We are a national electricity grid operator and inspect lines and substations from district depots.
We invite tenders for a folding multi-rotor surveillance drone, supplied without its camera.

1. Volume is 500 aircraft a year. Our price aim is €6,000 each, battery included.
2. Rotor axes lie 940 mm apart on the diagonal, to suit the service cradles that we own.
3. Folded, without camera, it fits a vehicle locker of 520 × 520 × 460 mm. One person unfolds it without tools.
4. It carries a camera unit of 1.96 kg. Our units need four M3 threads on an 80 mm square, two 4 mm H7 dowel holes 80 mm apart on the fore-and-aft centre line, 12 V at up to 20 W, and a video link to the ground.
5. Camera units reach 150 mm below their mounting face and must clear the ground. From 20 mm below that face downwards, nothing of the aircraft may stand within 350 mm of the camera's upright axis.
6. In hover, at least four fifths of the rotors' vibration is kept from the camera.
7. It hovers for 40 minutes on one charge without a camera. State the time with the full payload.
8. Batteries are 22.2 V, to suit our chargers.
9. Take-off mass with payload is 11 kg at most. Full thrust is at least 1.8 times that aircraft's loaded weight, for gusts beside towers.
10. It flies in moderate rain, to IP43.
11. A control on the outside cuts power to the rotors while people handle the aircraft.
12. Depot staff change blades and motors with ordinary hand tools.
13. We measure every figure above on a sample aircraft before award, so state which values are calculated and which are tested.

The designer's answer:

## What the numbers ask for

I budget 7.69 kg without a camera. With 1.96 kg of payload that is 9.65 kg, or 94.7 N. A thrust of 1.8 times this is 170 N, or 43 N a rotor; I design for 47 N.

- **Flight:** 47 N at a rotor 255 mm outside the folding joint gives 47 × 0.255 = 12 N m there.
- **Landing:** on uneven ground two diagonal legs carry everything, 94.7 / 2 = 47 N each. This holds no impact; hard landings are to be tested.
- **Camera at full thrust:** 1.96 × 188 / 9.65 = 38 N.

## Four large rotors, folded upwards

| Choice | Taken | Rejected, and why |
|---|---|---|
| Rotors | four of 550 mm | Six on the same 940 mm circle stand 470 mm apart. With the same 115 mm between discs they shrink to 355 mm, and total disc area falls from 0.95 to 0.59 m². Hover power rises by about 27%, and 45 minutes becomes 36. |
| Folding | arms swing up | Flat against the body, the two joints on a side are 304 mm apart, and each arm reaches 293 mm. Two arms cannot lie in that line. |
| Standing | a leg under each arm | Skids under a body 242 mm wide stand inside the camera's clear space. |
| Structure | metal frame inside a thin skin | With the skin alone, the arms' moments pass through 2.2 mm of nylon, about a tenth as stiff as aluminium. With the frame I estimate a first twisting mode near 34 Hz, to be tested. |

The arms fold 105°, just past upright. The blades fold back along them, which just fits: a blade is 254 mm long, and rotor axis and joint lie 255 mm apart. Folded, the aircraft measures about 465 × 450 × 415 mm and stands on four belly pads.

## Forty minutes from one pack

Hover takes an estimated 800 W. Over 0.67 h that is 536 Wh, 80% of a 22.2 V, 30 Ah pack (666 Wh). But power rises with mass to the power 1.5. If the shells come out heavy, at 8.2 kg, that pack would last only 40 × (7.69 / 8.2)^1.5 ≈ 36 minutes, and 536 × (8.2 / 7.69)^1.5 / 0.8 = 738 Wh are needed.

The pack therefore holds 34 Ah, or 755 Wh, in the same 3 kg. Semi-solid cells of about 300 Wh/kg take 2.5 kg of that. Its usable 80%, 604 Wh, lasts about 45 minutes at 7.69 kg and 41 at 8.2 kg. With full payload, power rises to about 1,125 W, and the time falls to about 32 minutes. A second 3 kg pack would bring take-off mass to 12.65 kg, over the limit, so there is one pack.

Each rotor is driven directly by a bought 6010 motor, so there is no gearbox to maintain.

- **Speed:** hover is estimated at 3,100 rpm for 18.9 N. 47 N then needs 3,100 × √(47/18.9) ≈ 4,890 rpm, and the drive's top is 4,900.
- **Torque:** an estimated 0.5 N m in hover scales to 0.63 N m with payload and 1.25 N m at full thrust. The motor gives 0.9 N m steadily and 1.4 N m at peak, so full thrust is for short bursts.
- **Bearings:** the lower of two 696 ball bearings takes the 47 N axially, against a static rating of several hundred newtons. Radial loads from gusts and turns are to be tested.
- **Current:** four controllers limited to 40 A draw 160 A at most. The pack gives 200 A steadily, the board's two terminals a pole carry 170 A, and the battery plug carries 180 A, but only as a peak.

## A joint closed by hand

The hinge pin lies on top and the lock 60.5 mm below it, so thrust pulls on the lock with 12 / 0.0605 = 198 N. An M5 swing bolt with an 18 mm round nut, turned to an estimated 0.6 N m, clamps with about 0.6 / (0.2 × 0.005) = 600 N. The nut's nose sits 2 mm deep in its lug, so a slack bolt cannot swing out. Rubber friction washers hold the folded arm.

The arm is a bought 36 × 34 mm carbon tube. At its inner end 11.6 N m on 936 mm³ gives 12 MPa, before the stress concentration at its dowel hole.

## Taking arm moments off the skin

Each aluminium root sleeve runs 87 mm into the body, where two upright pillars pass through it and join two plates 40 mm apart. The moment at the pillars, 47 × 0.338 = 15.9 N m, becomes about 380 N in the plane of each plate. The shells then mainly keep out weather and carry equipment.

## A steady camera with a clear view

The camera plate hangs on four gel bushes of 4 N/mm: √(16,000 / 1.96) / 2π = 14 Hz. Hover turns at 52 Hz, so without damping about 1 / (3.6² − 1) = 8% passes. The posts' washers press on the bushes from above, so the plate stays captive if a bush tears.

The legs pivot 390 mm from the centre and splay 18° outwards. A sprung cross pin locks each one, open or folded.

## Pieces, materials and processes

The price aim rules out hand-laid carbon shells. Moulded glass-filled nylon is heavier but needs little labour at 500 sets a year.

| Pieces | Material | Process | What it asks of the shape |
|---|---|---|---|
| Shells, hatch, pods, blades | PA6-GF30 | injection moulding | draft, even walls; one pod for all four arms |
| Antenna cap | ASA | injection moulding | draft, cored corners |
| Pod covers | aluminium A380 | die casting | draft; metal, to cool the speed controller |
| Frame, camera and motor plates | aluminium 6061-T6 | laser; camera and motor plates also countersunk and tapped, the camera's dowel holes reamed to H7 | flat outlines |
| Hub plates and bases | aluminium 7075-T6 | laser, drilled or milled | blade seats milled in one set-up |
| Battery floor | aluminium 5052-H32 | laser, bent | 1.6 mm bend radius |
| Sleeves, leg clamps | aluminium 6061-T6 | extruded, machined | one section along the length |
| Leg sockets | aluminium 6061-T6 | milled | reach from two sides |
| Heat sink | aluminium 6063-T6 | extruded | straight fins |
| Hinge pins; lock nuts | stainless 420; brass C360 | turned | round forms |
| Latches, catch studs | stainless 303 | turned | round forms |
| Latch buttons, catch bushes | aluminium 6061-T6 | turned | round forms |
| Circuit boards | FR4 | etched, assembled | flat |
| Battery pad; latch springs | foam; stainless 304 | die cut; coiled | flat; plain coil |
| Avionics tray | phenolic laminate | routed | flat |
| Feet | EPDM | moulded | strip off a core pin |

Motors, controllers, radios, tubes, battery, connectors and fasteners are bought.

## Wires through a folding arm

Two power leads and a throttle lead run inside each arm in an 8 mm sleeve. At the joint they lie about 22 mm below the pin, so folding draws out 2 × 22 × sin 52.5° ≈ 35 mm. Two coiled turns in the tube hold 203 mm of loom in 164 mm, which gives 39 mm. That is tight and needs a folding test.

The battery's anti-spark plug sits just under the hatch. The camera socket's 12 V converter gives 36 W, of which the video transmitter takes 6 W.

Pressed, the stop button closes its contacts, and the power board cuts all power. A broken lead would look like a button that isn't pressed, so a 10 kΩ resistor across the contacts shows the board that the lead is whole. With a broken lead the board doesn't switch on. After a flight it switches off, and stays off, once the current has been under 8 A for ten seconds. The equipment alone takes under 5 A and hover 36 A; the flight controller must be set to limit descent to 3 m/s, so that flight never takes so little for so long.

## Building and servicing

1. Fit belly equipment to the lower shell, then bond in the finished centre frame, which sets the 940 mm.
2. Bond on the upper shell with its antenna cap, and lower the electronics tray through the hatch.
3. Pin on the finished arms, plug in the looms, then add battery floor, propellers, battery and hatch.

A motor comes off after two cover screws, the controller's plugs and four motor screws, and its leads' grommet pulls out with it. Four screws release a propeller. A coin opens the hatch.

## Check against the brief

| Need | Verdict |
|---|---|
| 500 a year | Processes chosen for it; series production to be tested |
| Calculated or tested | Nothing is tested yet: sizes are as drawn, all other values calculated, estimated or suppliers' ratings |
| €6,000 | Not costed: pieces, pack and assembly must be priced before we tender. Moulded shells, a common pod, bought tubes and direct drive serve it; the dense pack works against it |
| 940 mm | Met as drawn: 2 × 470 mm |
| Locker; no tools to unfold | Met: about 465 × 450 × 415 mm, in 520 × 520 × 460 mm; nuts and latches work by hand |
| Camera mount, 12 V, video | Mount met: four M3 threads on an 80 mm square, two 4 mm H7 holes 80 mm apart fore and aft. Power met: the converter has 30 W left, and 20 W is 1.7 A, within the 2 A usual for a contact of an 8-way M12 socket. Video: a 5.8 GHz transmitter is fitted; its ground receiver is still to be chosen and the range tested |
| 150 mm depth, 350 mm clear | Met: 172 mm with the bushes loaded; legs over 400 mm away |
| Vibration | Calculated at 8% passed vertically; this, sideways motion and rocking are to be tested |
| 40 minutes | Calculated: about 45 minutes at the budgeted 7.69 kg, 41 if the shells come out heavy; to be tested. With full payload about 32 minutes, or 45.3 × (7.69 / 10.16)^1.5 ≈ 30 with heavy shells |
| 22.2 V | Met: six cells in series, 6 × 3.7 V |
| 11 kg | Calculated: 9.65 kg budgeted, about 10.2 kg if the shells come out heavy; to be weighed |
| Thrust 1.8 times weight | 188 / 94.7 = 2.0 calculated, 1.9 at 10.2 kg, both at 4,890 rpm; not yet shown for a nearly empty pack; to be tested |
| IP43 | To be tested |
| Power cut-off | Met while its lead is whole: latching button under the tail, below the rotors. With a broken lead the board itself cuts the power once the rotors stand still; to be tested |
| Blades and motors | Met with hand tools, but blades are changed as a balanced propeller; a single new blade needs rebalancing |

Weak spots, still open:

- Full thrust leaves almost no speed in reserve. It must be worked out at the pack's lowest voltage; if it falls below 1.8 times the weight, the motor needs a faster winding than 300 KV, and the controllers' 40 A limit must be checked with it, since a lower voltage takes more current for the same power.
- Four rotors cannot lose one and keep flying under control. The flight manual must forbid flight over people and set how far off they keep. We have yet to ask the buyer whether its inspections allow that.
- Nylon shells may push the mass without camera to an estimated 8.2 kg. The hover then has only about a minute to spare. The pack's dense cells cost more, and must still give 200 A; its capacity, mass and current are to be tested. Above about 8.35 kg the aircraft misses 40 minutes, so the pieces' masses must be summed before moulds are ordered, and the shells lightened if needed.
- A stop-button lead that breaks in flight leaves the aircraft flying, but also disables the button. The power then stays on until the rotors have stood still for ten seconds. The battery plug is the sure disconnect. The button needs a second lead on its own route, which isn't in the model yet.
- Changing a leg means breaking the glue of its latch button; a threaded button should replace it.

design.py (build123d, millimetres) builds the pieces and their assembly, and ends with product, the parts list, where each made piece names the folder of its shop programs. Its other words: bodies: what moves as one, the first standing still; joins: how the copies of a body hold; joints: a tree, each at 0 in the pose drawn; stops: copies that meet at the end of a range; springs: their two ends; cables: drawn only; order: each copy with the way it comes from, and how far; show: about six seconds of the product at work; carries: the load of its use; yearly: how many are made in a year; spec: the ratings, loads, sizes and flows of such a product; drives: what moves each axis; tools: tool points with their payload; balances: it walks, flies, swims or balances. Part 1 of 4:

FILE: design.py
"""Folding surveillance quadcopter, 940 mm wheelbase.

Pieces of the fuselage are drawn with X to the nose, Y to port and Z up from the plane of the arms.
Pieces of an arm are drawn with X outward along that arm.
"""
import math
from functools import cache

from build123d import *


# ---------------------------------------------------------------- layout
WHEELBASE = 940
SPAN = 1490
ROTOR_R = WHEELBASE / 2
ARMS = {"front right": -45, "front left": 45, "rear left": 135, "rear right": -135}
ROTOR_WAY = {"front right": 1, "front left": -1, "rear left": 1, "rear right": -1}  # 1 is anticlockwise from above
ROTOR_HEADING = {"front right": 18, "front left": 96, "rear left": 104, "rear right": 85}
BLADE_SWING = (0, 0, -5, 6, -2, 3, 3, -3)
GLUE = 0.1  # bond line
LEAD_IN, EDGE = 0.5, 0.3  # chamfers
DOWEL_TIGHT = 0.02  # holes for pressed dowels are reamed so much under
M3_CLEAR, M4_CLEAR, M6_CLEAR, M12_CLEAR, M3_SINK = 3.4, 4.3, 6.4, 12.2, 6.8  # ISO 273 and ISO 10642
INSERT_D, INSERT_L = 4, 5  # M3 heat-set insert
BOSS_D = 8.5  # round an insert

# ---------------------------------------------------------------- fuselage
TAIL_X, NOSE_X = -240, 223
HULL = [  # x, half width, keel, crown
    (-210, 68, -66, 60),
    (-160, 101, -84, 81),
    (-90, 118, -87, 90),
    (-20, 121, -87, 103),
    (50, 117, -87, 119),
    (110, 108, -86, 117),
    (165, 89, -78, 85),
    (205, 56, -56, 42),
]
FULL_ABOVE, FULL_BELOW = 2.1, 2.85  # of the sections; 2 is an ellipse
FRAMES = (2, 6, 12, 20, 30, 42, 55, 70, 85, 100, 113, 126, 138, 150, 160, 168, 174, 178)  # degrees from tail to nose
WALL = 2.2
STUB_D, STUB_END, STUB_BLEND = 42, 206, 12
LAP_H, LAP_OUT, LAP_IN, LAP_CLEAR_R = 3, 1.1, 2.1, 56  # the two shells are bonded along the arm plane
SEAM_X, SEAM_Z, SEAM_FALL, SEAM_R = -66, 50, 1, 100  # the hatch's seam: straight to the nose, an arc to the tail
SEAM_GAP = 0.5
RIM_H, RIM_GAP = 6.5, 2.1  # raised rim under the hatch, and the gasket's room
GASKET_FROM, GASKET_W, GASKET_WALL, GASKET_INTO = 2, 4, 0.5, 0.2  # a soft hollow cord, which still seals at the hatch's ends, far from the catches
BROW_X, BROW_OPENING, BROW_RUN_X, BROW_RUN_R = 40, (130, 84), 22, 106  # a flange inside the rim stiffens the nose
PEG_X, PEG_Y, PEG_Z, PEG_D, PEG_WALL, PEG_HOLE = 176, 22, 46.5, 8, 1.3, 8.6  # two pegs drop into that flange, so that the hatch cannot slide
SCOOP_AT, SCOOP_RISE = (115, 79, 129), 10
SCOOP_LONG, SCOOP_WIDE, SCOOP_EDGE = 126, 49, 6
TURRET_X, TURRET_D, TURRET_Z, TURRET_BLEND, TURRET_DRAFT = -188, 68, 89, 5, 2
TURRET_CORNER, TURRET_CORNER_R = (-28, 18), 8  # its back is square
CAP_D, CAP_SIDE_H, CAP_DOME_D, CAP_H, CAP_CROWN, CAP_EDGE, CAP_WALL = 66, 15, 61, 26, 6, 5, 2
CAP_SPIGOT_D, CAP_SPIGOT_H, CAP_SCREW_R, CAP_SEAT_D, CAP_POCKET_X, CAP_POCKET_GAP = 59.6, 3, 24, 5.8, 24, 19
CAP_LEAD_H, CAP_LEAD_ANGLE, CAP_LEAD_R, CAP_MOUTH_R = 1.3, 20, 1, 0.3  # lead-in for the cap's O-ring, both edges rounded (ISO 3601-2)
CAP_LEDGE_D, CAP_LEDGE_H = 61.4, 1.1  # the ring lies on this ledge, so that it seals past the lead-in
TURRET_PORT = (16, 10)  # the satellite board's plug passes here

# ---------------------------------------------------------------- hatch catch
CATCH_X, CATCH_Z = 30, 69
DIMPLE_D, DIMPLE_H, DIMPLE_SLOPE = 15, 2, 20
BUSH_FLANGE_D, BUSH_FLANGE_H = 14, 1
BUSH_D, BUSH_L, BUSH_HOLE = 11.9, 12, 12
STUD_D, STUD_HEAD_D, STUD_HEAD_H, STUD_TOP, STUD_SLOT_W, STUD_SLOT_H = 7, 10, 4, 3, 2.4, 2  # the slot takes a coin
STUD_SEAL_H, STUD_L, STUD_PLAY, BUSH_WELL_D = 1.2, 14.5, 0.06, 10.4
BOLT_D, BOLT_L, BOLT_Z = 3, 24, -10.5  # this cross bolt rides up a keeper inside the rim and draws the hatch onto its gasket
KEEPER_RAMP, KEEPER_CREST, KEEPER_NOTCH = 18, 2.5, 0.3  # past the ramp's crest, the gasket lifts the bolt into a notch

# ---------------------------------------------------------------- centre frame: two plates take the arms' moments off the shells
FRAME_Z, FRAME_T, FRAME_CORNER_R = 20, 1.52, 8
UPPER_CORNERS = [(160, 40), (150, 70), (112, 100), (92, 106)]  # of one quarter
LOWER_CORNERS = [(140, 60), (108, 100), (97, 107), (44, 98), (26, 88)]  # the arms' looms pass its waist
UPPER_OPENING, LOWER_OPENING = (235, 141, 20), (228, 118, 30)  # length, width, corner: floor and battery pass the one, the tray both
PILLAR_D, PILLAR_HOLE, PILLAR_R, PILLAR_X, PILLAR_Y = 8, 8.1, (126, 138), 128, 79  # two pass through each root sleeve and clock it
TIE_X, TIE_Y, TIE_W, TIE_T, LOOM_D = 48, 84, 3.6, 1.2, 8  # each arm's loom is tied under the upper plate
COIL_X, COIL_R, COIL_PITCH, COIL_TURNS = 18, 9.5, 82, 2  # in the arm it is set as a coil, which gives 39 mm for the fold and draws them back
INLET_X, INLET_SCREW_Y = 146, 21  # the battery's plug stands here, just under the hatch
ANTENNA_X, ANTENNA_Y, ANTENNA_D = 127, 45, 9  # the lower plate is their ground plane: receiving at the nose, sending at the tail
CONTROL_ANTENNA_L, DATA_ANTENNA_L, VIDEO_ANTENNA_L = 31, 50, 20

# ---------------------------------------------------------------- belly
WELL_W, WELL_R, WELL_Z, WELL_DRAFT = 112, 16, -76, 3  # the payload plate lies sunk in the belly
PAYLOAD_W, PAYLOAD_T, PAYLOAD_PITCH, PAYLOAD_WINDOW = 104, 3.04, 80, (66, 50)
PAYLOAD_DOWEL_D, PAYLOAD_DOWEL_X = 4, 40
DAMPER_D, DAMPER_HOLE, DAMPER_H, DAMPER_PITCH = 18, 11, 8, (50, 88)
HANGER_D, HANGER_L = 5, 25  # the payload presses on the dampers through posts that cannot pull out of the belly
PAYLOAD_SOCKET_X, PAYLOAD_SOCKET_BAY = -68, 28  # behind the gimbal's flange
SINK_X, SINK_Z, SINK_L, SINK_T, SINK_WINDOW = -146, -72, 66, 2.5, (50, 30)  # the video transmitter's heat sink lies in the open air
FINS, FIN_PITCH, FIN_T, FIN_H, SINK_SCREW_PITCH = 8, 8, 1.4, 9, (56, 48)
STOP_X, STOP_Z, STOP_BAY, STOP_HOLE, STOP_TRAVEL = -204, -56, 24, 16.2, 2.5  # the stop button is sunk under the tail, below the rotors
REST_PITCH, REST_D, REST_Z, REST_H = (132, 116), 12, -86, 3  # folded, the craft stands on four pads

# ---------------------------------------------------------------- inside the fuselage
POST_X, POST_Y, STANDOFF_L = 96, 62, 40  # they tie belly, frame and battery floor together, beside the battery
TRAY_L, TRAY_W, TRAY_T, TRAY_CORNER, TRAY_SCREW_Y, TRAY_WINDOW = 220, 110, 2, 24, 47, (70, 44)
TRAY_Z = -FRAME_Z - FRAME_T - STANDOFF_L
RIB_T = 1.3
FLOOR_T, FLOOR_W, FLOOR_SKIRT, FLOOR_BEND_R, FLOOR_CORNER = 1.52, 138, 12, 1.6, 4
FLOOR_STOP_W, FLOOR_STOP_H, FLOOR_WINDOW, FLOOR_WINDOW_PITCH = 60, 26, (34, 66), 50
FLOOR_Z = -FRAME_Z
BATTERY, BATTERY_PLAY = (220, 110, 80), 4
PAD, END_PAD = (210, 106, 3), (5, 62, 26)  # the end pads take a pack of 218 to 223
STRAP_X, STRAP_W, STRAP_T = 55, 20, 1.5
BATTERY_Z = FLOOR_Z + FLOOR_T + PAD[2]
BOARD_T, BOARD_HOLE = 1.6, 3.2
POWER_BOARD, POWER_BOARD_X, POWER_HOLES, POWER_LIFT = (110, 80), 55, (100, 70), 8
POWER_Z = TRAY_Z + TRAY_T + POWER_LIFT
XT60, XT60_X, XT60_PITCH = (15.5, 8.3, 16, 14), (-28, -8), 7.2  # across, high, long, grip; for the rear and the front arms
XT60_PADS, XT60_PIN, ARM_MOUTH_Y = 15.4, 2.7, POWER_BOARD[1] / 2 + 2  # their solder pins lie behind the mouth
QS8, QS8_PITCH = (32, 13, 22, 20), 16  # the battery's one connector
TERMINAL, TERMINAL_X, TERMINAL_Y = (10, 10, 7), 48, (10, 24)  # two M5 terminals for each of its poles, plus to port
TERMINAL_PIN, TERMINAL_PIN_SPAN = 1.85, 8.87
LUG_W, LUG_T, LUG_L, LUG_D, LUG_BARREL_L = 9.5, 1.7, 23, 5.5, 8
HOUSINGS = {"Two-way": (4.8, 3.4), "Signal": (8.8, 3.4), "Six-way": (12.8, 3.4), "Twelve-volt": (5.7, 4.1)}  # JST PH 2, 4 and 6, and XH 2
PLUG_L, PLUG_IN, PLUG_TIGHT, SOCKET_H = 7, 4.5, 0.04, 6
OUTLET_X = -45
OUTLETS = {"radio": ("Signal", OUTLET_X, -24), "payload": ("Twelve-volt", OUTLET_X, -13), "pilot": ("Six-way", OUTLET_X, 0),
           "video": ("Twelve-volt", OUTLET_X, 13), "stop": ("Two-way", 38, -36)}
GNSS_D = 60
PILOT, PILOT_X, GEL_PAD = (40, 58, 16), -28, (10, 10, 5)  # flight controller
RADIO, RADIO_X, RADIO_Y, RADIO_HOLES = (40, 26, 14), -88, 29, ((-13, -8), (13, 8))

# ---------------------------------------------------------------- arm and its folding joint
JOINT_R = 215
ARM_D, ARM_BORE, ARM_END = 36, 34, 421
COLLAR_D, ARM_COLLAR_L = 48, 7.5
ROOT_COLLAR_L = JOINT_R - STUB_END
ROOT_SPIGOT_L, SLEEVE_L, ROOT_BORE, SLEEVE_BORE, SPIGOT_L = 87, 35, 34, 31, 2.5
KEY_D, KEY_L, KEY_HOLE, KEY_IN = 3, 6, 3.1, 15  # a dowel under each end of the tube clocks sleeve, pod and leg
SEAL_BORE, SEAL_STRETCH, SEAL_CORD, SEAL_GROOVE_W, SEAL_GROOVE_H = 37, 0.6, 1.5, 2.1, 1.15
HINGE_Z, KNUCKLE_R, FORK_W, KNUCKLE_W = 29.5, 5, 18.2, 8
FRICTION_T, FRICTION_GAP = 1.2, 1  # squeezed on both sides of the knuckle, two washers hold the folded arm with 1 N m
FORK_BACK_R, KNUCKLE_BACK_R = 8, 6.5
LOCK_Z, LOCK_LUG_R, LUG_BLEND = -31, FORK_W / 2, 2
LOCK_THREAD, LOCK_PITCH, LOCK_L, LOCK_THREAD_L, EYE_D, EYE_W = 5, 0.8, 35, 16, 10, 6  # GB/T 798 swing bolt M5 x 35
EYE_X, LOCK_SLOT_W, LOCK_SLOT_Z = 4, 6.4, -25.5  # it hangs in the arm's lug and swings up into the root's
LUG_GAP, LUG_GAP_Z = 0.5, -21.2
KNOB_D, KNOB_L, KNOB_TIP_D, KNOB_TIP_L = 18, 20, 8, 7.5
NOSE_D, NOSE_L, LOCK_SEAT_D, LOCK_SEAT_L = 10, 2.5, 10.4, 2  # the nut's nose sits in the lug, so that a slack bolt cannot swing out
KNOB_BORE, KNOB_BORE_L = 5.3, 10
BRAKE_BORE, BRAKE_SEAT_D, BRAKE_SEAT_L = 4.8, 7.4, 2  # an O-ring in the nut grips the bolt's plain shank, so that it cannot shake loose
PIN_HOLE, PIN_D, PIN_HEAD_D, PIN_HEAD_H = 4, 3.96, 6.5, 1
PIN_GRIP, PIN_GROOVE_D, GROOVE_W, PIN_TAIL = FORK_W + 0.2, 3.2, 0.7, 1.2  # DIN 6799 3.2

# ---------------------------------------------------------------- motor pod
POD_D, POD_TOP, POD_BOTTOM, POD_SLANT, POD_EDGE, NECK_BLEND = 76, 32, -24, 14, 5, 4
POD_FLANK = [(37.1, -45), (37.6, -20), (POD_D / 2, 0), (37.7, 16), (37.5, 22)]  # radius and z, up to the shoulder
POD_CROWN_D, POD_STEP, POD_CROWN_R = 73, 2, 2.5
POD_BORE, POD_OPENING, POD_DECK_T, NECK_BORE, NECK_L = 70, 54, 3, 29.5, 30
COVER_T, COVER_LIP_D, COVER_LIP_H, COVER_LIP_T, COVER_DRAFT, COVER_WELL_D, LAMP_X, LAMP_HOLE = 2, 67.6, 3, 1.8, 1.1, 7, 24, 5.2
PLATE_D, PLATE_T, PLATE_SCREW_R, PLATE_SCREW_ANGLES = 65, 3.04, 25.5, (55, 125, 235, 305)
PLATE_SEAL_BORE = 60  # O-ring under the plate
PLATE_Z = POD_TOP - PLATE_T
GROMMET_X, GROMMET_HOLE, PHASE_D, PHASE_R = -19.5, 11, 3.5, 2.4  # it grips each of the motor's three leads
ESC, ESC_X, ESC_SCREW_X, ESC_PAD_T = (36, 28, 12), -4, 4, 0.5  # it lies on the metal cover, which the rotor's wash cools
BULLET_D, BULLET_IN, BULLET_GRIP, BULLET_PITCH, BULLET_BLOCK = 3.5, 6, 7, 8, (8, 24, 7)  # the motor's leads plug into it
COVER_SCREW_Y, POD_STANDOFF_L = 21, 45
COVER_SEAT_Z = PLATE_Z - POD_STANDOFF_L

# ---------------------------------------------------------------- motor, size 6010
MOTOR_D, MOTOR_H, MOTOR_RIM_H, MOTOR_BASE_D, MOTOR_BASE_H = 66, 30, 26, 62, 4
MOTOR_PCD, PROP_PCD, PROP_PILOT = 32, 20, 8  # four M3 each
STATOR_D, STATOR_H, STATOR_Z, TEETH, MAGNETS = 60, 10, 9, 24, 28
TUBE_D, SHAFT_D, BEARING_D, BEARING_H, BEARING_Z = 22, 6, 15, 5, (2, 16)  # two 696 bearings

# ---------------------------------------------------------------- propeller
PIVOT_R, HUB_END_R, HUB_WAIST, HUB_BASE_T, HUB_PLATE_T, HUB_GAP = 21, 9, 24, 6.35, 1.9, 6
HUB_EYE_D, HUB_SLOT, HUB_SLOT_X, HUB_HOLE, PIVOT_HOLE = 7, (9, 3), 13.5, 3.2, 4.1
SPACER_D, POST_D, POST_BORE, HUB_SEAT_H, HUB_SEAT_PLAY = 6, 7, 4.02, 2, 0.04  # spacers and the blades' hardened posts (DIN 179, bore 4 F7) stand in seats of the base
ROOT_T, ROOT_R, ROOT_POINT, ROOT_HOLE = 4.5, 9.5, 24, 7.1
BLADE_L = (SPAN - WHEELBASE) / 2 - PIVOT_R
BLADE = [  # x from the pivot, leading edge y and z, width in plan, pitch angle, thickness
    (4, 7, 0, 14, 0, 3.6),
    (15, 9, 0.4, 19, 4, 3.8),
    (28, 10, 1.4, 30, 15, 4),
    (43, 11, 2, 42, 20, 4),
    (62, 11, 2.2, 42, 19, 3.8),
    (100, 10.5, 2.2, 36, 15.5, 3.2),
    (150, 9, 2, 29, 12.5, 2.7),
    (200, 7.5, 1.8, 23, 10.5, 2.1),
    (BLADE_L, 6, 1.6, 17, 8.5, 1.6),
]
BLADE_STEPS, BLADE_CAMBER = 18, 0.035
BLADE_LAND = 0.8  # a blunt trailing edge

# ---------------------------------------------------------------- leg
CLAMP_L, CLAMP_WALL, CLAMP_SLIT = 38, 1.8, 3.4
LEG_R, LEG_Z, LEG_SPLAY, LEG_L = 390, -34, 18, 230  # the pivot, and from there to the middle of the foot's round end
LEG_D, LEG_BORE = 11, 9
EAR_R, LIP_Z, PINCH_X, PINCH_Z = 7, 8.4, (0, 22), 12.2  # from the pivot
WEB_T, WASHER_T, BARREL_W, BARREL_FROM, BARREL_TO, BARREL_EDGE = 8.2, 0.8, 16, 9, 30, 3
LEG_PLAY = 0.6  # on the ground tube, the ears close by 0.4 at most as the bored band grips
HEEL_X = (14, 29)
SOCKET_DEPTH = 19.5
LATCH_R, LATCH_ANGLE, LATCH_HEAD_D, LATCH_HEAD_H = 9.6, 15, 7, 1  # a sprung cross pin locks the leg, open and folded
LATCH_D, LATCH_BARREL_L, LATCH_NECK_D, LATCH_PLAY, LATCH_STROKE = 5, 8.2, 3, 0.04, 4  # pressed, its neck passes a slot in the leg
BUTTON_D, BUTTON_L = 7, 8
BUTTON_BORE, BUTTON_BORE_L, SPRING_D, SPRING_WIRE, SPRING_FREE = 5, 4, 4.6, 0.4, 10.5
KEYHOLE_D, KEYHOLE_W = 5.1, 3.2
FOOT_D, FOOT_L, FOOT_DEPTH = 15, 22, 16
ARM_Z = -LEG_Z + LEG_L * math.cos(math.radians(LEG_SPLAY)) + FOOT_D / 2

# ---------------------------------------------------------------- ranges
ARM_FOLD, CATCH_TURN, LOCK_TURN, LOCK_SWING = 105, 90, 7 * 360, 188  # after six turns the nut passes the lug's corner
LOCK_OFF = 31 * 360  # and after thirty it leaves the bolt
LEG_FOLD = (104.4, 104.4, 103.7, 103.7)  # a front leg lands on its arm's lock nut, a rear foot on the belly
BLADE_FOLD = (-92, 103.5)  # back and forward, to the hub's spacers
PARKED = (102, 78, 102, 78)  # each hub's angle to its arm when packed; the blades lie clear of nose and tail

UP = (Align.CENTER, Align.CENTER, Align.MIN)
DOWN = (Align.CENTER, Align.CENTER, Align.MAX)
ORIGIN = (0, 0, 0)
FLIP = Rot(180, 0, 0)


def sin(degrees):
    return math.sin(math.radians(degrees))


def cos(degrees):
    return math.cos(math.radians(degrees))


def tan(degrees):
    return math.tan(math.radians(degrees))


def polar(radius, degrees):
    return radius * cos(degrees), radius * sin(degrees)


def corners(x, y):
    return [(x, y), (-x, y), (-x, -y), (x, -y)]


def circles(shape, radius):
    return shape.edges().filter_by(GeomType.CIRCLE).filter_by(lambda e: abs(e.radius - radius) < 1e-4)


# ================================================================ fuselage
@cache
def hull_lines(inset):
    """Frames (x, half width, keel, crown) on a fair curve through HULL, that far inside the skin."""
    middle, half = (NOSE_X + TAIL_X) / 2, (NOSE_X - TAIL_X) / 2
    stations = [0, *(math.acos((middle - row[0]) / half) for row in HULL), math.pi]
    fair = Edge.make_spline([Vector(), *(Vector(row[1:]) for row in HULL), Vector()], parameters=stations).geom_adaptor()
    frames = []
    for angle in FRAMES:
        width, keel, crown = fair.Value(math.radians(angle)).Coord()
        less = inset * sin(angle)
        frames.append((middle - (half - inset) * cos(angle), width - less, keel + less, crown - less))
    return frames


def hull_frame(x, width, keel, crown):
    points = []
    for angle in range(-90, 270, 18):
        full, height = (FULL_ABOVE, crown) if sin(angle) > 0 else (FULL_BELOW, -keel)
        y, z = polar((abs(cos(angle)) ** full + abs(sin(angle)) ** full) ** (-1 / full), angle)
        points.append(Vector(x, width * y, height * z))
    return Wire([Edge.make_spline(points, periodic=True, parameters=list(range(len(points) + 1)))])


@cache
def hull(inset):
    return Solid.make_loft([hull_frame(*frame) for frame in hull_lines(inset)])


def stub_plane(heading, radius, half):
    return Plane(origin=(*polar(radius, heading), 0), x_dir=(0, 0, -half), z_dir=(*polar(1, heading), 0))


def turret_outline(inset):
    """Round to the nose, square to the tail."""
    (x, y), big, small = TURRET_CORNER, TURRET_D / 2 - inset, TURRET_CORNER_R - inset
    lean = math.degrees(math.atan2(y, x) - math.acos((big - small) / math.hypot(x, y)))
    flank = Vector(x, y) + Vector(polar(small, lean))
    with BuildSketch() as outline:
        with BuildLine() as side:
            RadiusArc((big, 0), polar(big, lean), -big)
            Line(polar(big, lean), flank)
            RadiusArc(flank, (x - small, y), -small)
            Line((x - small, y), (x - small, 0))
            mirror(side.line, about=Plane.XZ)
        make_face()
    return outline.sketch


@cache
def skin(inset, half):
    """The upper (1) or lower (-1) half of the hull with its four stubs blended in; the upper one has the turret.
    Inside the skin, it runs on past the arm plane and the stubs' ends."""
    with BuildPart() as body:
        add(hull(inset))
        with BuildSketch(*[stub_plane(heading, STUB_END + inset, half) for heading in ARMS.values()]):
            Circle(STUB_D / 2 - inset)
        extrude(amount=-STUB_END / 2)
        split(bisect_by=Plane.XY.offset(-half * inset / 2), keep=Keep.TOP if half > 0 else Keep.BOTTOM)
        fillet(body.faces().filter_by(GeomType.CYLINDER).edges().filter_by(GeomType.BSPLINE), STUB_BLEND + inset)
        if half > 0:
            extrude(Pos(TURRET_X, 0, TURRET_Z - inset) * turret_outline(inset), amount=TURRET_D, dir=(0, 0, -1), taper=-TURRET_DRAFT)
            foot = body.edges().filter_by(GeomType.BSPLINE).filter_by(lambda e: ((e @ 0.5) - (TURRET_X, 0, (e @ 0.5).Z)).length < 0.7 * TURRET_D)
            fillet(foot.filter_by(lambda e: e.length < math.pi * TURRET_D and (e @ 0.5).Z > STUB_D / 2), TURRET_BLEND + inset)
    return body.part


@cache
def over_seam(rise):
    """All that lies more than rise above the hatch's seam."""
    centre = Vector(SEAM_X, SEAM_Z) + Vector(polar(SEAM_R, 90 - SEAM_FALL))
    start, end = (centre + Vector(polar(SEAM_R - rise, angle)) for angle in (270 - SEAM_FALL, 190))
    nose = start + Vector(polar(2 * NOSE_X, -SEAM_FALL))
    with BuildPart() as space:
        with BuildSketch(Plane.XZ):
            with BuildLine():
                RadiusArc(start, end, SEAM_R - rise)
                Polyline(end, (end.X, NOSE_X), (nose.X, NOSE_X), nose, start)
            make_face()
        extrude(amount=NOSE_X, both=True)
    return space.part


@cache
def lap_outline(inset):
    """The hull's outline in the arm plane."""
    side = [(x, width) for x, width, _, _ in hull_lines(inset)]
    with BuildSketch() as outline:
        with BuildLine():
            Spline(*side, *[(x, -y) for x, y in reversed(side)], periodic=True)
        make_face()
    return outline.sketch


def lap_band(outer, inner):
    """The strip between two insets of that outline, broken at the stubs."""
    with BuildSketch() as band:
        add(lap_outline(outer))
        add(lap_outline(inner), mode=Mode.SUBTRACT)
        for heading in ARMS.values():
            Rectangle(2 * STUB_END, 2 * LAP_CLEAR_R - 2 * (inner - WALL), rotation=heading, mode=Mode.SUBTRACT)
    return band.sketch


RIM_OUT = WALL + RIM_GAP
RIM_IN = RIM_OUT + WALL
CAP_SCREWS = [(TURRET_X + x, y) for x, y in (polar(CAP_SCREW_R, angle) for angle in (60, 180, 300))]


PEGS = [(PEG_X, PEG_Y), (PEG_X, -PEG_Y)]
RIM_PLANE = Plane(Pos(SEAM_X, 0, SEAM_Z) * Rot(0, SEAM_FALL, 0) * Pos(-SEAM_X, 0, RIM_H - WALL))


@cache
def catch_place(side):
    """On the floor of its dimple: Z points out of the hatch, X down its flank."""
    spot, out = max(hull(0).find_intersection_points(Axis((CATCH_X, 0, CATCH_Z), (0, 1, 0))), key=lambda hit: side * hit[0].Y)
    return Location(Plane(origin=spot - DIMPLE_H * out, x_dir=out.cross(out.cross(Vector(0, 0, 1))), z_dir=out))


def keeper(side):
    """The ledge that a catch's bolt swings along, from the tail: ramp, crest, notch."""
    crest, run = BOLT_Z + BOLT_D / 2, BOLT_L + BOLT_D
    track = [(KEEPER_CREST + run, 0), (KEEPER_CREST + run, crest + run * tan(KEEPER_RAMP)), (KEEPER_CREST, crest),
             (BOLT_D / 2, crest + KEEPER_NOTCH), (-BOLT_D, crest + KEEPER_NOTCH), (crest - BOLT_D, 0)]
    with BuildPart() as ledge:
        with BuildSketch(Plane(catch_place(side) * Plane.YZ.location)):
            Polygon(*[(side * y, z) for y, z in track][::-side], align=None)
        extrude(amount=BOLT_L)
        split(bisect_by=RIM_PLANE)
    return ledge.part


def make_upper_shell():
    with BuildPart() as brow:
        with BuildSketch(RIM_PLANE):
            with Locations((BROW_X, 0)):
                Rectangle(NOSE_X, 2 * NOSE_X, align=(Align.MIN, Align.CENTER))
                Ellipse(*BROW_OPENING, mode=Mode.SUBTRACT)
            with Locations((BROW_RUN_X, 0)):
                Circle(BROW_RUN_R, mode=Mode.SUBTRACT)
        extrude(amount=2 * WALL)
        with Locations(*[(x, y, SEAM_Z) for x, y in PEGS]):
            Cylinder(PEG_HOLE / 2, 4 * RIM_H, mode=Mode.SUBTRACT)
        add([keeper(1), keeper(-1)])
    with BuildPart() as shell:
        add(skin(0, 1))
        add(over_seam(0) - hull(RIM_OUT), mode=Mode.SUBTRACT)  # the hatch lies here
        add(over_seam(RIM_H), mode=Mode.SUBTRACT)
        add(skin(WALL, 1) - over_seam(-WALL), mode=Mode.SUBTRACT)
        add(hull(RIM_IN) - brow.part, mode=Mode.SUBTRACT)
        extrude(lap_band(LAP_OUT - GLUE, 2 * WALL), amount=LAP_H + 2 * GLUE, dir=(0, 0, 1), mode=Mode.SUBTRACT)
        with BuildSketch(Plane.XY.offset(TURRET_Z)):  # seat of the satellite board
            with Locations((TURRET_X, 0)):
                Circle(CAP_SPIGOT_D / 2)
                Circle(CAP_SPIGOT_D / 2 - CAP_WALL, mode=Mode.SUBTRACT)
            with Locations(*CAP_SCREWS):
                Circle(CAP_SEAT_D / 2)
        extrude(amount=CAP_SPIGOT_H)
        with BuildSketch(Plane.XY.offset(TURRET_Z)):  # ledge under the cap's O-ring
            with Locations((TURRET_X, 0)):
                Circle(CAP_LEDGE_D / 2)
                Circle(CAP_SPIGOT_D / 2, mode=Mode.SUBTRACT)
        extrude(amount=CAP_LEDGE_H)
        with BuildSketch(Plane.XY.offset(TURRET_Z + CAP_SPIGOT_H)):
            with Locations(*CAP_SCREWS):
                Circle(BOARD_HOLE / 2)
            with Locations((TURRET_X, 0)):
                RectangleRounded(*TURRET_PORT, 2, rotation=90)
        extrude(amount=-CAP_SPIGOT_H - 2 * WALL, mode=Mode.SUBTRACT)
    return shell.part


SINK_W = (FINS - 1) * FIN_PITCH + FIN_T
POSTS, TRAY_SCREWS = corners(POST_X, POST_Y), corners(POST_X, TRAY_SCREW_Y)
DAMPERS, RESTS = (corners(x / 2, y / 2) for x, y in (DAMPER_PITCH, REST_PITCH))
SINK_SCREWS = corners(SINK_SCREW_PITCH[0] / 2, SINK_SCREW_PITCH[1] / 2)


def belly_wells(inset):
    """For the payload plate and its socket, the heat sink and the stop button."""
    with BuildSketch(Plane.XY.offset(WELL_Z + inset)) as payload:
        RectangleRounded(WELL_W + 2 * inset, WELL_W + 2 * inset, WELL_R + inset)
        SlotCenterPoint((PAYLOAD_SOCKET_X / 2, 0), (PAYLOAD_SOCKET_X, 0), PAYLOAD_SOCKET_BAY + 2 * inset)
        fillet(payload.vertices().filter_by(lambda v: abs(v.X + WELL_W / 2 + inset) < 1e-4 and abs(v.Y) < WELL_W / 4), 3 * WALL - inset)
    with BuildSketch(Plane.XY.offset(SINK_Z + inset)) as sink:
        with Locations((SINK_X, 0)):
            RectangleRounded(SINK_L + 2 * (WALL + inset), SINK_W + 2 * (WALL + inset), WALL + inset)
    with BuildSketch(Plane.XY.offset(STOP_Z + inset)) as stop:
        with Locations((STOP_X, 0)):
            Circle(STOP_BAY / 2 + inset)
    with BuildPart() as wells:
        for roof in (payload, sink, stop):
            extrude(roof.sketch, amount=-30, taper=-WELL_DRAFT)
            fillet(wells.faces(Select.LAST).sort_by(Axis.Z)[-1].edges(), 1 + inset)
    return wells.part


def belly_rests(inset):
    with BuildPart() as rests:
        with BuildSketch(Plane.XY.offset(REST_Z + inset)):
            with Locations(*RESTS):
                Circle(REST_D / 2 + 1 - inset / 2)
        extrude(amount=10, taper=-30)
    return rests.part


def make_lower_shell(drilled=True):
    with BuildPart() as frames:  # two ribs with their bosses carry tray and standoffs
        with BuildSketch(Plane.XY.offset(TRAY_Z)):
            with Locations((POST_X, 0), (-POST_X, 0)):
                Rectangle(RIB_T, 2 * TRAY_W)
            with Locations(*POSTS, *TRAY_SCREWS):
                Circle(BOSS_D / 2)
        extrude(amount=-30, taper=-0.6)
        with BuildSketch(Plane.XY.offset(TRAY_Z)):
            with Locations(*POSTS, *TRAY_SCREWS):
                Circle(INSERT_D / 2)
        extrude(amount=-INSERT_L - 1, mode=Mode.SUBTRACT)
        with Locations(*[(x, y, TRAY_Z - INSERT_L - 1) for x, y in POSTS + TRAY_SCREWS]):
            Cone(INSERT_D / 2 - 0.4, INSERT_D / 2 - 0.1, 24, align=DOWN, mode=Mode.SUBTRACT)  # cored down to the wall
    with BuildPart() as room:
        add(skin(WALL, -1))
        add(belly_rests(WALL))
        add(belly_wells(WALL), mode=Mode.SUBTRACT)
        add(frames.part, mode=Mode.SUBTRACT)
    with BuildPart() as shell:
        add(skin(0, -1))
        add(belly_rests(0))
        add(belly_wells(0), mode=Mode.SUBTRACT)
        add(room.part, mode=Mode.SUBTRACT)
        extrude(lap_band(LAP_OUT, LAP_IN), amount=LAP_H, dir=(0, 0, 1))
        with BuildSketch(Plane.XY.offset(WELL_Z)):
            with Locations(*DAMPERS):
                Circle(DAMPER_HOLE / 2)
            with Locations((PAYLOAD_SOCKET_X, 0), *([(0, 0)] if drilled else [])):  # the vent is in the middle
                Circle(M12_CLEAR / 2)
        with BuildSketch(Plane.XY.offset(STOP_Z)):
            with Locations((STOP_X, 0)):
                Circle(STOP_HOLE / 2)
        with BuildSketch(Plane.XY.offset(SINK_Z)):
            with Locations((SINK_X, 0)):
                RectangleRounded(*SINK_WINDOW, 2)
                with Locations(*SINK_SCREWS):
                    Circle(M3_CLEAR / 2)
        extrude(amount=WALL, mode=Mode.SUBTRACT)
        with Locations(*[(SINK_X + x, y, SINK_Z + WALL) for x, y in SINK_SCREWS]):
            Cone(BOSS_D / 2, BOSS_D / 2 - 0.1, INSERT_L + 1, align=UP)
            Cylinder(INSERT_D / 2, INSERT_L + 1, align=UP, mode=Mode.SUBTRACT)
    return shell.part


@cache
def canopy(inset):
    """The hull with a scoop on each side of the hatch's grip, and a dimple round each catch."""
    with BuildPart() as scoop:
        with BuildSketch(Plane.XZ):
            Ellipse(SCOOP_LONG + inset, SCOOP_WIDE + inset)
            split(bisect_by=Plane.XZ, keep=Keep.BOTTOM)
        revolve(axis=Axis.X)
    x, y, z = SCOOP_AT
    with BuildPart() as body:
        add(hull(inset))
        for side in (1, -1):
            add(Pos(x, side * y, z) * Rot(0, -SCOOP_RISE, 0) * scoop.part, mode=Mode.SUBTRACT)
        fillet(body.faces().filter_by(GeomType.REVOLUTION).edges(), SCOOP_EDGE - inset)
        floor = DIMPLE_D / 2 + inset * tan(DIMPLE_SLOPE / 2)
        with Locations(*[catch_place(side) * Pos(0, 0, -inset) for side in (1, -1)]):
            Cone(floor, floor + 2 * DIMPLE_H / tan(DIMPLE_SLOPE), 2 * DIMPLE_H, align=UP, mode=Mode.SUBTRACT)
    return body.part


def make_hatch(drilled=True):
    with BuildPart() as peg:
        with BuildSketch(Plane.XZ):
            out, bore, height = PEG_D / 2, PEG_D / 2 - PEG_WALL, SEAM_Z
            Polygon((bore, 0), (out - 0.7, 0), (out, 2), (out + height / 100, height), (bore - height / 100, height), align=None)
        revolve(axis=Axis.Z)
    with BuildPart() as room:
        add(canopy(WALL))
        with Locations(*[(x, y, PEG_Z) for x, y in PEGS]):
            add(peg.part, mode=Mode.SUBTRACT)
    with BuildPart() as hatch:
        add(canopy(0))
        add(over_seam(SEAM_GAP), mode=Mode.INTERSECT)
        add(room.part, mode=Mode.SUBTRACT)
        if drilled:
            with Locations(catch_place(1), catch_place(-1)):
                Cylinder(BUSH_HOLE / 2, 4 * WALL, mode=Mode.SUBTRACT)
    return hatch.part


def gasket_band(inset):
    with BuildPart() as band:
        add(hull(WALL - GASKET_INTO + inset))
        add(over_seam(GASKET_FROM + inset), mode=Mode.INTERSECT)
        add(over_seam(GASKET_FROM + GASKET_W - inset), mode=Mode.SUBTRACT)
        add(hull(RIM_OUT - inset), mode=Mode.SUBTRACT)
    return band.part


def make_hatch_gasket():
    with BuildPart() as gasket:
        add(gasket_band(0))
        add(gasket_band(GASKET_WALL), mode=Mode.SUBTRACT)
    return gasket.part


STUD_SEAT_Z = STUD_TOP - STUD_HEAD_H - STUD_SEAL_H


def make_catch_bush():
    with BuildPart() as bush:
        Cylinder(BUSH_FLANGE_D / 2, BUSH_FLANGE_H, align=UP)
        chamfer(bush.edges().group_by(Axis.Z)[-1], LEAD_IN)
        Cylinder(BUSH_D / 2, BUSH_L, align=DOWN)
        chamfer(bush.edges().group_by(Axis.Z)[0], LEAD_IN)
        with Locations((0, 0, BUSH_FLANGE_H)):
            CounterBoreHole(STUD_D / 2, BUSH_WELL_D / 2, BUSH_FLANGE_H - STUD_SEAT_Z)
        with Locations((-BOLT_D / 2, -BOLT_D / 2, BOLT_Z + BOLT_D / 2)):  # the bolt swings a quarter turn in this notch
            Box(BUSH_D, BUSH_D, BUSH_L, align=(Align.MIN, Align.MIN, Align.MAX), mode=Mode.SUBTRACT)
    return bush.part


def make_catch_stud():
    with BuildPart() as stud:
        with Locations((0, 0, STUD_TOP)):
            Cylinder(STUD_HEAD_D / 2, STUD_HEAD_H, align=DOWN)
            Cylinder((STUD_D - STUD_PLAY) / 2, STUD_L + STUD_TOP, align=DOWN)
        chamfer(stud.edges().group_by(Axis.Z)[0] + stud.edges().group_by(Axis.Z)[-1], EDGE)
        with Locations((0, 0, STUD_TOP)):
            Box(2 * STUD_HEAD_D, STUD_SLOT_W, STUD_SLOT_H, align=DOWN, mode=Mode.SUBTRACT)
        with Locations((0, 0, BOLT_Z)):
            Cylinder((BOLT_D - DOWEL_TIGHT) / 2, 2 * STUD_D, rotation=(0, 90, 0), mode=Mode.SUBTRACT)
    return stud.part


def cap_dome(inset):
    radius, top = CAP_DOME_D / 2 - inset, CAP_H - inset
    with BuildPart() as dome:
        with BuildSketch(Plane.XZ) as half:
            with BuildLine():
                shoulder = (radius, top - CAP_CROWN)
                Polyline((0, top), (0, 0), (radius + (top - CAP_CROWN) * tan(TURRET_DRAFT), 0), shoulder)
                TangentArc((0, top), shoulder, tangent=(1, 0))
            make_face()
            fillet(half.vertices().sort_by(Axis.X)[-2], CAP_EDGE - inset)
        revolve(axis=Axis.Z)
    return dome.part


def make_antenna_cap():
    screws = [(x - TURRET_X, y, CAP_SPIGOT_H + BOARD_T) for x, y in CAP_SCREWS]
    bore, ceiling = CAP_D / 2 - CAP_WALL, CAP_SIDE_H - CAP_WALL
    throat = bore - CAP_LEAD_H * tan(TURRET_DRAFT)
    mouth = throat + CAP_LEAD_H * tan(CAP_LEAD_ANGLE)
    with BuildPart() as room:
        add(cap_dome(CAP_WALL))
        Cone(bore, bore - ceiling * tan(TURRET_DRAFT), ceiling, align=UP)
        Cone(mouth, throat, CAP_LEAD_H, align=UP)  # lead-in for the O-ring
        with Locations(*screws):  # the bosses press the satellite board onto its seat
            Cone(BOSS_D / 2 - 0.3, BOSS_D / 2, CAP_H, align=UP, mode=Mode.SUBTRACT)
    with BuildSketch() as pockets:  # the square corners are cored out, behind the wall that the seal bears on
        add(turret_outline((TURRET_D - CAP_D) / 2 + CAP_WALL))
        Circle(bore + RIB_T, mode=Mode.SUBTRACT)
        Rectangle(CAP_D + TURRET_D, CAP_POCKET_GAP, mode=Mode.SUBTRACT)
        Rectangle(CAP_POCKET_X * 2, TURRET_D, mode=Mode.SUBTRACT)
    with BuildPart() as cap:
        extrude(turret_outline((TURRET_D - CAP_D) / 2), amount=CAP_SIDE_H, dir=(0, 0, 1), taper=TURRET_DRAFT)
        fillet(cap.edges().group_by(Axis.Z)[-1], 1)
        add(cap_dome(0))
        add(room.part, mode=Mode.SUBTRACT)
        fillet(circles(cap, throat), CAP_LEAD_R)
        fillet(circles(cap, mouth), CAP_MOUTH_R)
        extrude(pockets.sketch, amount=ceiling, dir=(0, 0, 1), taper=TURRET_DRAFT / 2, mode=Mode.SUBTRACT)
        with Locations(*screws):
            Cone(INSERT_D / 2, INSERT_D / 2 - 0.12, 2.5 * INSERT_L, align=UP, mode=Mode.SUBTRACT)
    return cap.part


# ================================================================ centre frame
SLEEVE_PILLARS = [polar(radius, heading) for heading in ARMS.values() for radius in PILLAR_R]
PILLARS = [*SLEEVE_PILLARS, (PILLAR_X, 0), (0, PILLAR_Y), (-PILLAR_X, 0), (0, -PILLAR_Y)]
TIES, ANTENNAS = corners(TIE_X, TIE_Y), corners(ANTENNA_X, ANTENNA_Y)
INLET_SCREWS = [(INLET_X, INLET_SCREW_Y), (INLET_X, -INLET_SCREW_Y)]


def all_round(quarter):
    """The corners of an outline that is symmetric about X and Y."""
    return [(sx * x, sy * y) for sx, sy in corners(1, 1) for x, y in quarter[::sx * sy]]


def frame_ring(quarter, opening):
    with BuildSketch() as ring:
        Polygon(*all_round(quarter), align=None)
        fillet(ring.vertices(), FRAME_CORNER_R)
        RectangleRounded(*opening, mode=Mode.SUBTRACT)
        with Locations(*PILLARS):
            Circle(M4_CLEAR / 2, mode=Mode.SUBTRACT)
    return ring.sketch


def make_upper_frame():
    with BuildPart() as plate:
        with BuildSketch():
            add(frame_ring(UPPER_CORNERS, UPPER_OPENING))
            with Locations((INLET_X, 0)):
                RectangleRounded(QS8[1] + 1, QS8[0] + 1, 0.8, mode=Mode.SUBTRACT)
            with Locations(*INLET_SCREWS):
                Circle(M3_CLEAR / 2, mode=Mode.SUBTRACT)
            with Locations(*TIES):
                with GridLocations(0, LOOM_D + TIE_T, 1, 2):
                    SlotOverall(TIE_W + 2.4, 2, mode=Mode.SUBTRACT)
        extrude(amount=FRAME_T)
    return plate.part


def make_lower_frame():
    with BuildPart() as plate:
        with BuildSketch():
            add(frame_ring(LOWER_CORNERS, LOWER_OPENING))
            with Locations(*POSTS):
                Circle(M3_CLEAR / 2, mode=Mode.SUBTRACT)
            with Locations(*ANTENNAS):
                Circle(M6_CLEAR / 2, mode=Mode.SUBTRACT)
        extrude(amount=FRAME_T)
    return plate.part


# ================================================================ inside the fuselage
POWER_SCREWS = corners(POWER_HOLES[0] / 2, POWER_HOLES[1] / 2)
RADIO_SCREWS = [(RADIO_X + dx, y + dy) for y in (-RADIO_Y, RADIO_Y) for dx, dy in RADIO_HOLES]
UNIT_SCREWS = [*RADIO_SCREWS, *[(POWER_BOARD_X + x, y) for x, y in POWER_SCREWS]]


def make_avionics_tray():
    with BuildPart() as tray:
        with BuildSketch():
            RectangleRounded(TRAY_L, TRAY_W, TRAY_CORNER)
            with Locations((POWER_BOARD_X, 0)):
                RectangleRounded(*TRAY_WINDOW, 8, mode=Mode.SUBTRACT)
            with Locations((PAYLOAD_SOCKET_X + 2, 0)):
                Circle(M12_CLEAR - 2, mode=Mode.SUBTRACT)
            for x, y in DAMPERS:
                SlotCenterPoint((x, 1.5 * y), (x, y), DAMPER_D + 6, mode=Mode.SUBTRACT)
            with Locations(*TRAY_SCREWS, *UNIT_SCREWS):
                Circle(M3_CLEAR / 2, mode=Mode.SUBTRACT)
        extrude(amount=TRAY_T)
    return tray.part


FLOOR_L = BATTERY[0] + 2 * (BATTERY_PLAY - FLOOR_BEND_R)  # between the bends
STRAP_Y = (BATTERY[1] + STRAP_T) / 2


def floor_cutouts():
    with BuildSketch() as cutouts:
        with GridLocations(FLOOR_WINDOW_PITCH, 0, 4, 1):
            RectangleRounded(*FLOOR_WINDOW, 8)
        with Locations(*corners(STRAP_X, STRAP_Y)):
            SlotOverall(STRAP_W + 5, 2 * STRAP_T)
    return cutouts.sketch


def floor_flange(height, width):
    """A flange along Y, bent up from the floor's edge at x = 0."""
    inner, outer = FLOOR_BEND_R, FLOOR_BEND_R + FLOOR_T
    with BuildPart() as flange:
        with BuildSketch(Plane.XZ):
            with Locations((0, outer)):
                Circle(outer)
                Circle(inner, mode=Mode.SUBTRACT)
                Rectangle(outer, outer, align=(Align.MIN, Align.MAX), mode=Mode.INTERSECT)
                with Locations((inner, 0)):
                    Rectangle(FLOOR_T, height - outer, align=(Align.MIN, Align.MIN))
        extrude(amount=width / 2, both=True)
        fillet(flange.edges().filter_by(Axis.X).group_by(Axis.Z)[-1], FLOOR_CORNER)
    return flange.part


FLOOR_FLAT_W = FLOOR_W - 2 * (FLOOR_BEND_R + FLOOR_T)
FLOOR_SKIRT_L = 2 * POST_X + 10


def floor_outline():
    with BuildSketch() as outline:
        Polygon(*all_round([(FLOOR_L / 2, FLOOR_STOP_W / 2), (FLOOR_L / 2 - 4, FLOOR_STOP_W / 2), (FLOOR_L / 2 - 4, BATTERY[1] / 2),
                            (FLOOR_SKIRT_L / 2, FLOOR_FLAT_W / 2 - 3), (FLOOR_SKIRT_L / 2, FLOOR_FLAT_W / 2)]), align=None)
    return outline.sketch


def make_battery_floor():
    with BuildPart() as floor:
        with BuildSketch():
            add(floor_outline())
            add(floor_cutouts(), mode=Mode.SUBTRACT)
        extrude(amount=FLOOR_T)
        with Locations(*POSTS):
            Hole(M3_CLEAR / 2)
        with PolarLocations(FLOOR_L / 2, 2):  # end stops for the battery
            add(floor_flange(FLOOR_STOP_H, FLOOR_STOP_W))
        with PolarLocations(FLOOR_FLAT_W / 2, 2, 90):  # stiffening skirts
            add(floor_flange(FLOOR_SKIRT, FLOOR_SKIRT_L))
    return floor.part


def make_battery_pad():
    with BuildPart() as pad:
        with BuildSketch():
            RectangleRounded(PAD[0], PAD[1], 6)
            with GridLocations(FLOOR_WINDOW_PITCH, 0, 4, 1):
                RectangleRounded(*FLOOR_WINDOW, 8, mode=Mode.SUBTRACT)
        extrude(amount=PAD[2])
    return pad.part


PAYLOAD_HOLES = corners(PAYLOAD_PITCH / 2, PAYLOAD_PITCH / 2)
PAYLOAD_DOWELS = [(PAYLOAD_DOWEL_X, 0), (-PAYLOAD_DOWEL_X, 0)]


def make_payload_plate():
    with BuildPart() as plate:
        with BuildSketch():
            RectangleRounded(PAYLOAD_W, PAYLOAD_W, WELL_R - 4)
            RectangleRounded(*PAYLOAD_WINDOW, 12, mode=Mode.SUBTRACT)
        extrude(amount=PAYLOAD_T)
        with Locations(*[Pos(x, y) * Rot(180, 0, 0) for x, y in DAMPERS]):
            CounterSinkHole(M3_CLEAR / 2, M3_SINK / 2, counter_sink_angle=90)
        with Locations(*PAYLOAD_HOLES):  # M3 on an 80 mm square, for the gimbal
            Hole(3 / 2)
        with Locations(*PAYLOAD_DOWELS):  # H7, for its dowels
            Hole(PAYLOAD_DOWEL_D / 2)
    return plate.part


def sink_section():
    with BuildSketch() as section:
        Rectangle(SINK_W, SINK_T, align=(Align.CENTER, Align.MAX))
        with GridLocations(FIN_PITCH, 0, FINS, 1):
            Rectangle(FIN_T, SINK_T + FIN_H, align=(Align.CENTER, Align.MAX))
        fillet(section.vertices().filter_by(lambda v: v.Y < -1), 0.4)
    return section.sketch


def make_heat_sink():
    with BuildPart() as sink:
        extrude(Plane.YZ * sink_section(), amount=SINK_L / 2, both=True)
        with Locations(*SINK_SCREWS, *RADIO_HOLES):
            Hole(M3_CLEAR / 2)
    return sink.part


def make_power_board():
    with BuildPart() as board:
        with BuildSketch():
            RectangleRounded(*POWER_BOARD, 4)
            with Locations(*POWER_SCREWS):
                Circle(BOARD_HOLE / 2, mode=Mode.SUBTRACT)
            with Locations(*[(x + dx, y) for x in XT60_X for dx, y in corners(XT60_PITCH / 2, ARM_MOUTH_Y - XT60_PADS)]):
                Circle(XT60_PIN / 2, mode=Mode.SUBTRACT)
            with Locations(*[(TERMINAL_X, pole * y) for pole in (1, -1) for y in TERMINAL_Y]):
                with GridLocations(TERMINAL_PIN_SPAN / 2, TERMINAL_PIN_SPAN / 2, 3, 3):
                    Circle(TERMINAL_PIN / 2, mode=Mode.SUBTRACT)
        extrude(amount=BOARD_T)
    return board.part


def make_satellite_board():
    with BuildPart() as board:
        with BuildSketch():
            Circle(GNSS_D / 2)
            with Locations(*[(x - TURRET_X, y) for x, y in CAP_SCREWS]):
                Circle(BOARD_HOLE / 2, mode=Mode.SUBTRACT)
        extrude(amount=BOARD_T)
    return board.part

# ================================================================ folding joint; its parting face is x = 0
def collar_outline(upper_lug_w):
    """The section of both sleeves: a ring, the hinge lug above and the slotted lock lug below."""
    with BuildSketch() as outline:
        Circle(COLLAR_D / 2)
        Rectangle(upper_lug_w, HINGE_Z + KNUCKLE_R, align=(Align.CENTER, Align.MIN))
        with Locations((0, LOCK_Z / 2)):
            SlotCenterToCenter(-LOCK_Z, 2 * LOCK_LUG_R, rotation=90)
        fillet(outline.vertices().filter_by(lambda v: abs(math.hypot(v.X, v.Y) - COLLAR_D / 2) < 1e-4 and abs(v.Y) > 1), LUG_BLEND)
        with Locations((0, LOCK_SLOT_Z)):
            RectangleRounded(LOCK_SLOT_W, COLLAR_D, LEAD_IN, align=(Align.CENTER, Align.MAX), mode=Mode.SUBTRACT)
        fillet(outline.vertices().group_by(Axis.Y)[0], LEAD_IN)
    return outline.sketch


def seal_groove(inside):  # for an O-ring
    with BuildSketch() as groove:
        Circle(inside / 2 + SEAL_GROOVE_W)
        Circle(inside / 2, mode=Mode.SUBTRACT)
    return groove.sketch


ROOT_SPIGOT_D = STUB_D - 2 * (WALL + GLUE)
ARM_SPIGOT_D = ARM_BORE - 2 * GLUE
FORK_SLOPE = ARM_FOLD - 90  # the fork's floor falls toward the fuselage, so that the whole heel of the folded knuckle lands on it
FORK_FLOOR = Pos(0, 0, HINGE_Z) * Rot(0, -FORK_SLOPE, 0) * Pos(0, 0, -KNUCKLE_R)


def make_root_sleeve():
    with BuildPart() as sleeve:
        extrude(Plane.YZ * collar_outline(FORK_W), amount=ROOT_COLLAR_L, dir=(-1, 0, 0))
        fillet(sleeve.edges().filter_by(Axis.Y).group_by(Axis.Z)[-1].sort_by(Axis.X)[0], FORK_BACK_R)
        with Locations((0, 0, HINGE_Z)):
            Cylinder(KNUCKLE_R, FORK_W, rotation=(90, 0, 0))
        with Locations(FORK_FLOOR):
            Box(COLLAR_D, KNUCKLE_W + 2 * FRICTION_GAP, COLLAR_D, align=UP, mode=Mode.SUBTRACT)
        with Locations((0, 0, HINGE_Z)):
            Cylinder(PIN_HOLE / 2, FORK_W, rotation=(90, 0, 0), mode=Mode.SUBTRACT)
        with BuildSketch(Plane.YZ.offset(-ROOT_COLLAR_L)):  # bonded into the stub, and runs on into the frame
            Circle(ROOT_SPIGOT_D / 2)
        extrude(amount=-ROOT_SPIGOT_L)
        with BuildSketch(Plane.YZ):
            Circle(ROOT_BORE / 2)
        extrude(amount=-ROOT_COLLAR_L - ROOT_SPIGOT_L, mode=Mode.SUBTRACT)
        chamfer([circles(sleeve, ROOT_SPIGOT_D / 2).sort_by(Axis.X)[0], *circles(sleeve, ROOT_BORE / 2)], LEAD_IN)
        extrude(Plane.YZ * seal_groove(SEAL_BORE + SEAL_STRETCH), amount=SEAL_GROOVE_H, dir=(-1, 0, 0), mode=Mode.SUBTRACT)
        with Locations(*[(radius - JOINT_R, 0) for radius in PILLAR_R]):
            Hole(PILLAR_HOLE / 2)
        with BuildSketch(Plane.YZ.offset(-ROOT_COLLAR_L)):
            with Locations((0, LOCK_Z)):
                Circle(LOCK_SEAT_D / 2)
        extrude(amount=LOCK_SEAT_L, mode=Mode.SUBTRACT)
    return sleeve.part


def make_arm_sleeve():
    with BuildPart() as sleeve:
        extrude(Plane.YZ * collar_outline(KNUCKLE_W), amount=ARM_COLLAR_L, dir=(1, 0, 0))
        fillet(sleeve.edges().filter_by(Axis.Y).group_by(Axis.Z)[-1].sort_by(Axis.X)[-1], KNUCKLE_BACK_R)
        with BuildSketch(Plane.XZ):  # the knuckle's square heel stops the folded arm
            with Locations((0, HINGE_Z)):
                Circle(KNUCKLE_R)
                Rectangle(KNUCKLE_R, KNUCKLE_R, align=(Align.MAX, Align.MIN))
        extrude(amount=KNUCKLE_W / 2, both=True)
        with Locations((0, 0, HINGE_Z), (EYE_X, 0, LOCK_Z)):
            Cylinder(PIN_HOLE / 2, COLLAR_D, rotation=(90, 0, 0), mode=Mode.SUBTRACT)
        with BuildSketch(Plane.YZ.offset(-SPIGOT_L)):  # one end centres in the root, the other is bonded into the tube
            Circle(ARM_SPIGOT_D / 2)
        extrude(amount=SPIGOT_L + ARM_COLLAR_L + SLEEVE_L)
        with BuildSketch(Plane.YZ.offset(-SPIGOT_L)):
            Circle(SLEEVE_BORE / 2)
        extrude(amount=SPIGOT_L + ARM_COLLAR_L + SLEEVE_L, mode=Mode.SUBTRACT)
        ends = circles(sleeve, ARM_SPIGOT_D / 2).sort_by(Axis.X)
        chamfer([ends[0], ends[-1], circles(sleeve, SLEEVE_BORE / 2).sort_by(Axis.X)[0]], LEAD_IN)
        with Locations((0, 0, LUG_GAP_Z)):  # the lock lug stands back, so that the faces take the preload
            Box(2 * LUG_GAP, COLLAR_D, COLLAR_D, align=DOWN, mode=Mode.SUBTRACT)
        with Locations((ARM_COLLAR_L + KEY_IN, 0)):
            Cylinder(KEY_HOLE / 2, ARM_D, align=DOWN, mode=Mode.SUBTRACT)
    return sleeve.part


def make_hinge_pin():
    with BuildPart() as pin:
        Cylinder(PIN_HEAD_D / 2, PIN_HEAD_H, align=UP)
        Cylinder(PIN_D / 2, PIN_GRIP + GROOVE_W + PIN_TAIL, align=DOWN)
        chamfer(pin.edges().group_by(Axis.Z)[0] + pin.edges().group_by(Axis.Z)[-1], EDGE)
        with BuildSketch(Plane.XY.offset(-PIN_GRIP)):
            Circle(PIN_D)
            Circle(PIN_GROOVE_D / 2, mode=Mode.SUBTRACT)
        extrude(amount=-GROOVE_W, mode=Mode.SUBTRACT)
    return pin.part


def make_lock_nut():
    with BuildPart() as nut:
        with BuildSketch(Plane.XZ):
            core, bore, seat, nose, knob = (d / 2 for d in (LOCK_THREAD, KNOB_BORE, BRAKE_SEAT_D, NOSE_D, KNOB_D))
            Polygon((core, KNOB_L), (core, KNOB_BORE_L), (bore, KNOB_BORE_L), (bore, BRAKE_SEAT_L), (seat, BRAKE_SEAT_L), (seat, 0), (nose - EDGE, 0), (nose, EDGE),
                    (nose, NOSE_L), (knob - LEAD_IN, NOSE_L), (knob, NOSE_L + LEAD_IN), (knob, KNOB_L - KNOB_TIP_L), (KNOB_TIP_D / 2, KNOB_L), align=None)
        revolve(axis=Axis.Z)
    return nut.part


def tube(outside, inside, length):
    with BuildPart() as stock:
        with BuildSketch():
            Circle(outside / 2)
            Circle(inside / 2, mode=Mode.SUBTRACT)
        extrude(amount=length)
    return stock.part


ARM_TUBE_L = ARM_END - JOINT_R - ARM_COLLAR_L


def make_arm_tube():
    with BuildPart() as arm:
        add(tube(ARM_D, ARM_BORE, ARM_TUBE_L))
        with Locations((0, 0, KEY_IN), (0, 0, ARM_TUBE_L - KEY_IN)):
            Cylinder(KEY_HOLE / 2, ARM_D, rotation=(0, 90, 0), align=UP, mode=Mode.SUBTRACT)
    return arm.part


# ================================================================ motor pod; the rotor's axis is Z
POD_FLOOR = Plane(origin=(0, 0, POD_BOTTOM), x_dir=(cos(POD_SLANT), 0, sin(POD_SLANT)), z_dir=(-sin(POD_SLANT), 0, cos(POD_SLANT)))
POD_DEPTH = -POD_FLANK[0][1]
NECK_X = ARM_END - ROTOR_R
PLATE_SCREWS = [polar(PLATE_SCREW_R, angle) for angle in PLATE_SCREW_ANGLES]
COVER_SCREWS = [(0, COVER_SCREW_Y), (0, -COVER_SCREW_Y)]
ESC_SEAT, ESC_SCREWS = POD_FLOOR.offset(COVER_T).location * Pos(ESC_X, 0), [(ESC_SCREW_X, ESC[1] / 4), (-ESC_SCREW_X, -ESC[1] / 4)]
MOTOR_SCREWS = [polar(MOTOR_PCD / 2, angle) for angle in (45, 135, 225, 315)]


@cache
def pod_body():
    with BuildPart() as body:
        with BuildSketch(Plane.XZ):
            with BuildLine():
                crown, step_z = POD_CROWN_D / 2, POD_FLANK[-1][1] + POD_STEP
                flank = Spline(*POD_FLANK)
                step = Spline(flank @ 1, (crown, step_z), tangents=(flank % 1, (-0.1, 1)))
                rim = Spline(step @ 1, (crown - 0.4, POD_TOP - POD_CROWN_R), (crown - POD_CROWN_R, POD_TOP), tangents=(step % 1, (-1, 0.3)))
                Polyline(rim @ 1, (0, POD_TOP), (0, -POD_DEPTH), flank @ 0)
            make_face()
        revolve(axis=Axis.Z)
        split(bisect_by=POD_FLOOR)
        fillet(body.faces().filter_by(GeomType.PLANE).sort_by(Axis.Z)[0].edges(), POD_EDGE)
    return body.part


def pod_room():
    with BuildPart() as room:
        with BuildSketch(Plane.XY.offset(PLATE_Z - POD_DECK_T)):
            Circle(POD_BORE / 2 - 0.5)
        extrude(amount=-POD_DEPTH - POD_TOP, taper=-0.55)
        fillet(room.edges().group_by(Axis.Z)[-1], 2)
        Cylinder(POD_OPENING / 2, POD_TOP, align=UP)
    return room.part


def neck_core():
    with BuildPart() as core:
        with BuildSketch(Plane.YZ.offset(NECK_X - NECK_L)):
            Circle(NECK_BORE / 2 + 0.5)
        extrude(amount=NECK_L - NECK_X - POD_OPENING / 2, taper=0.6)
    return core.part
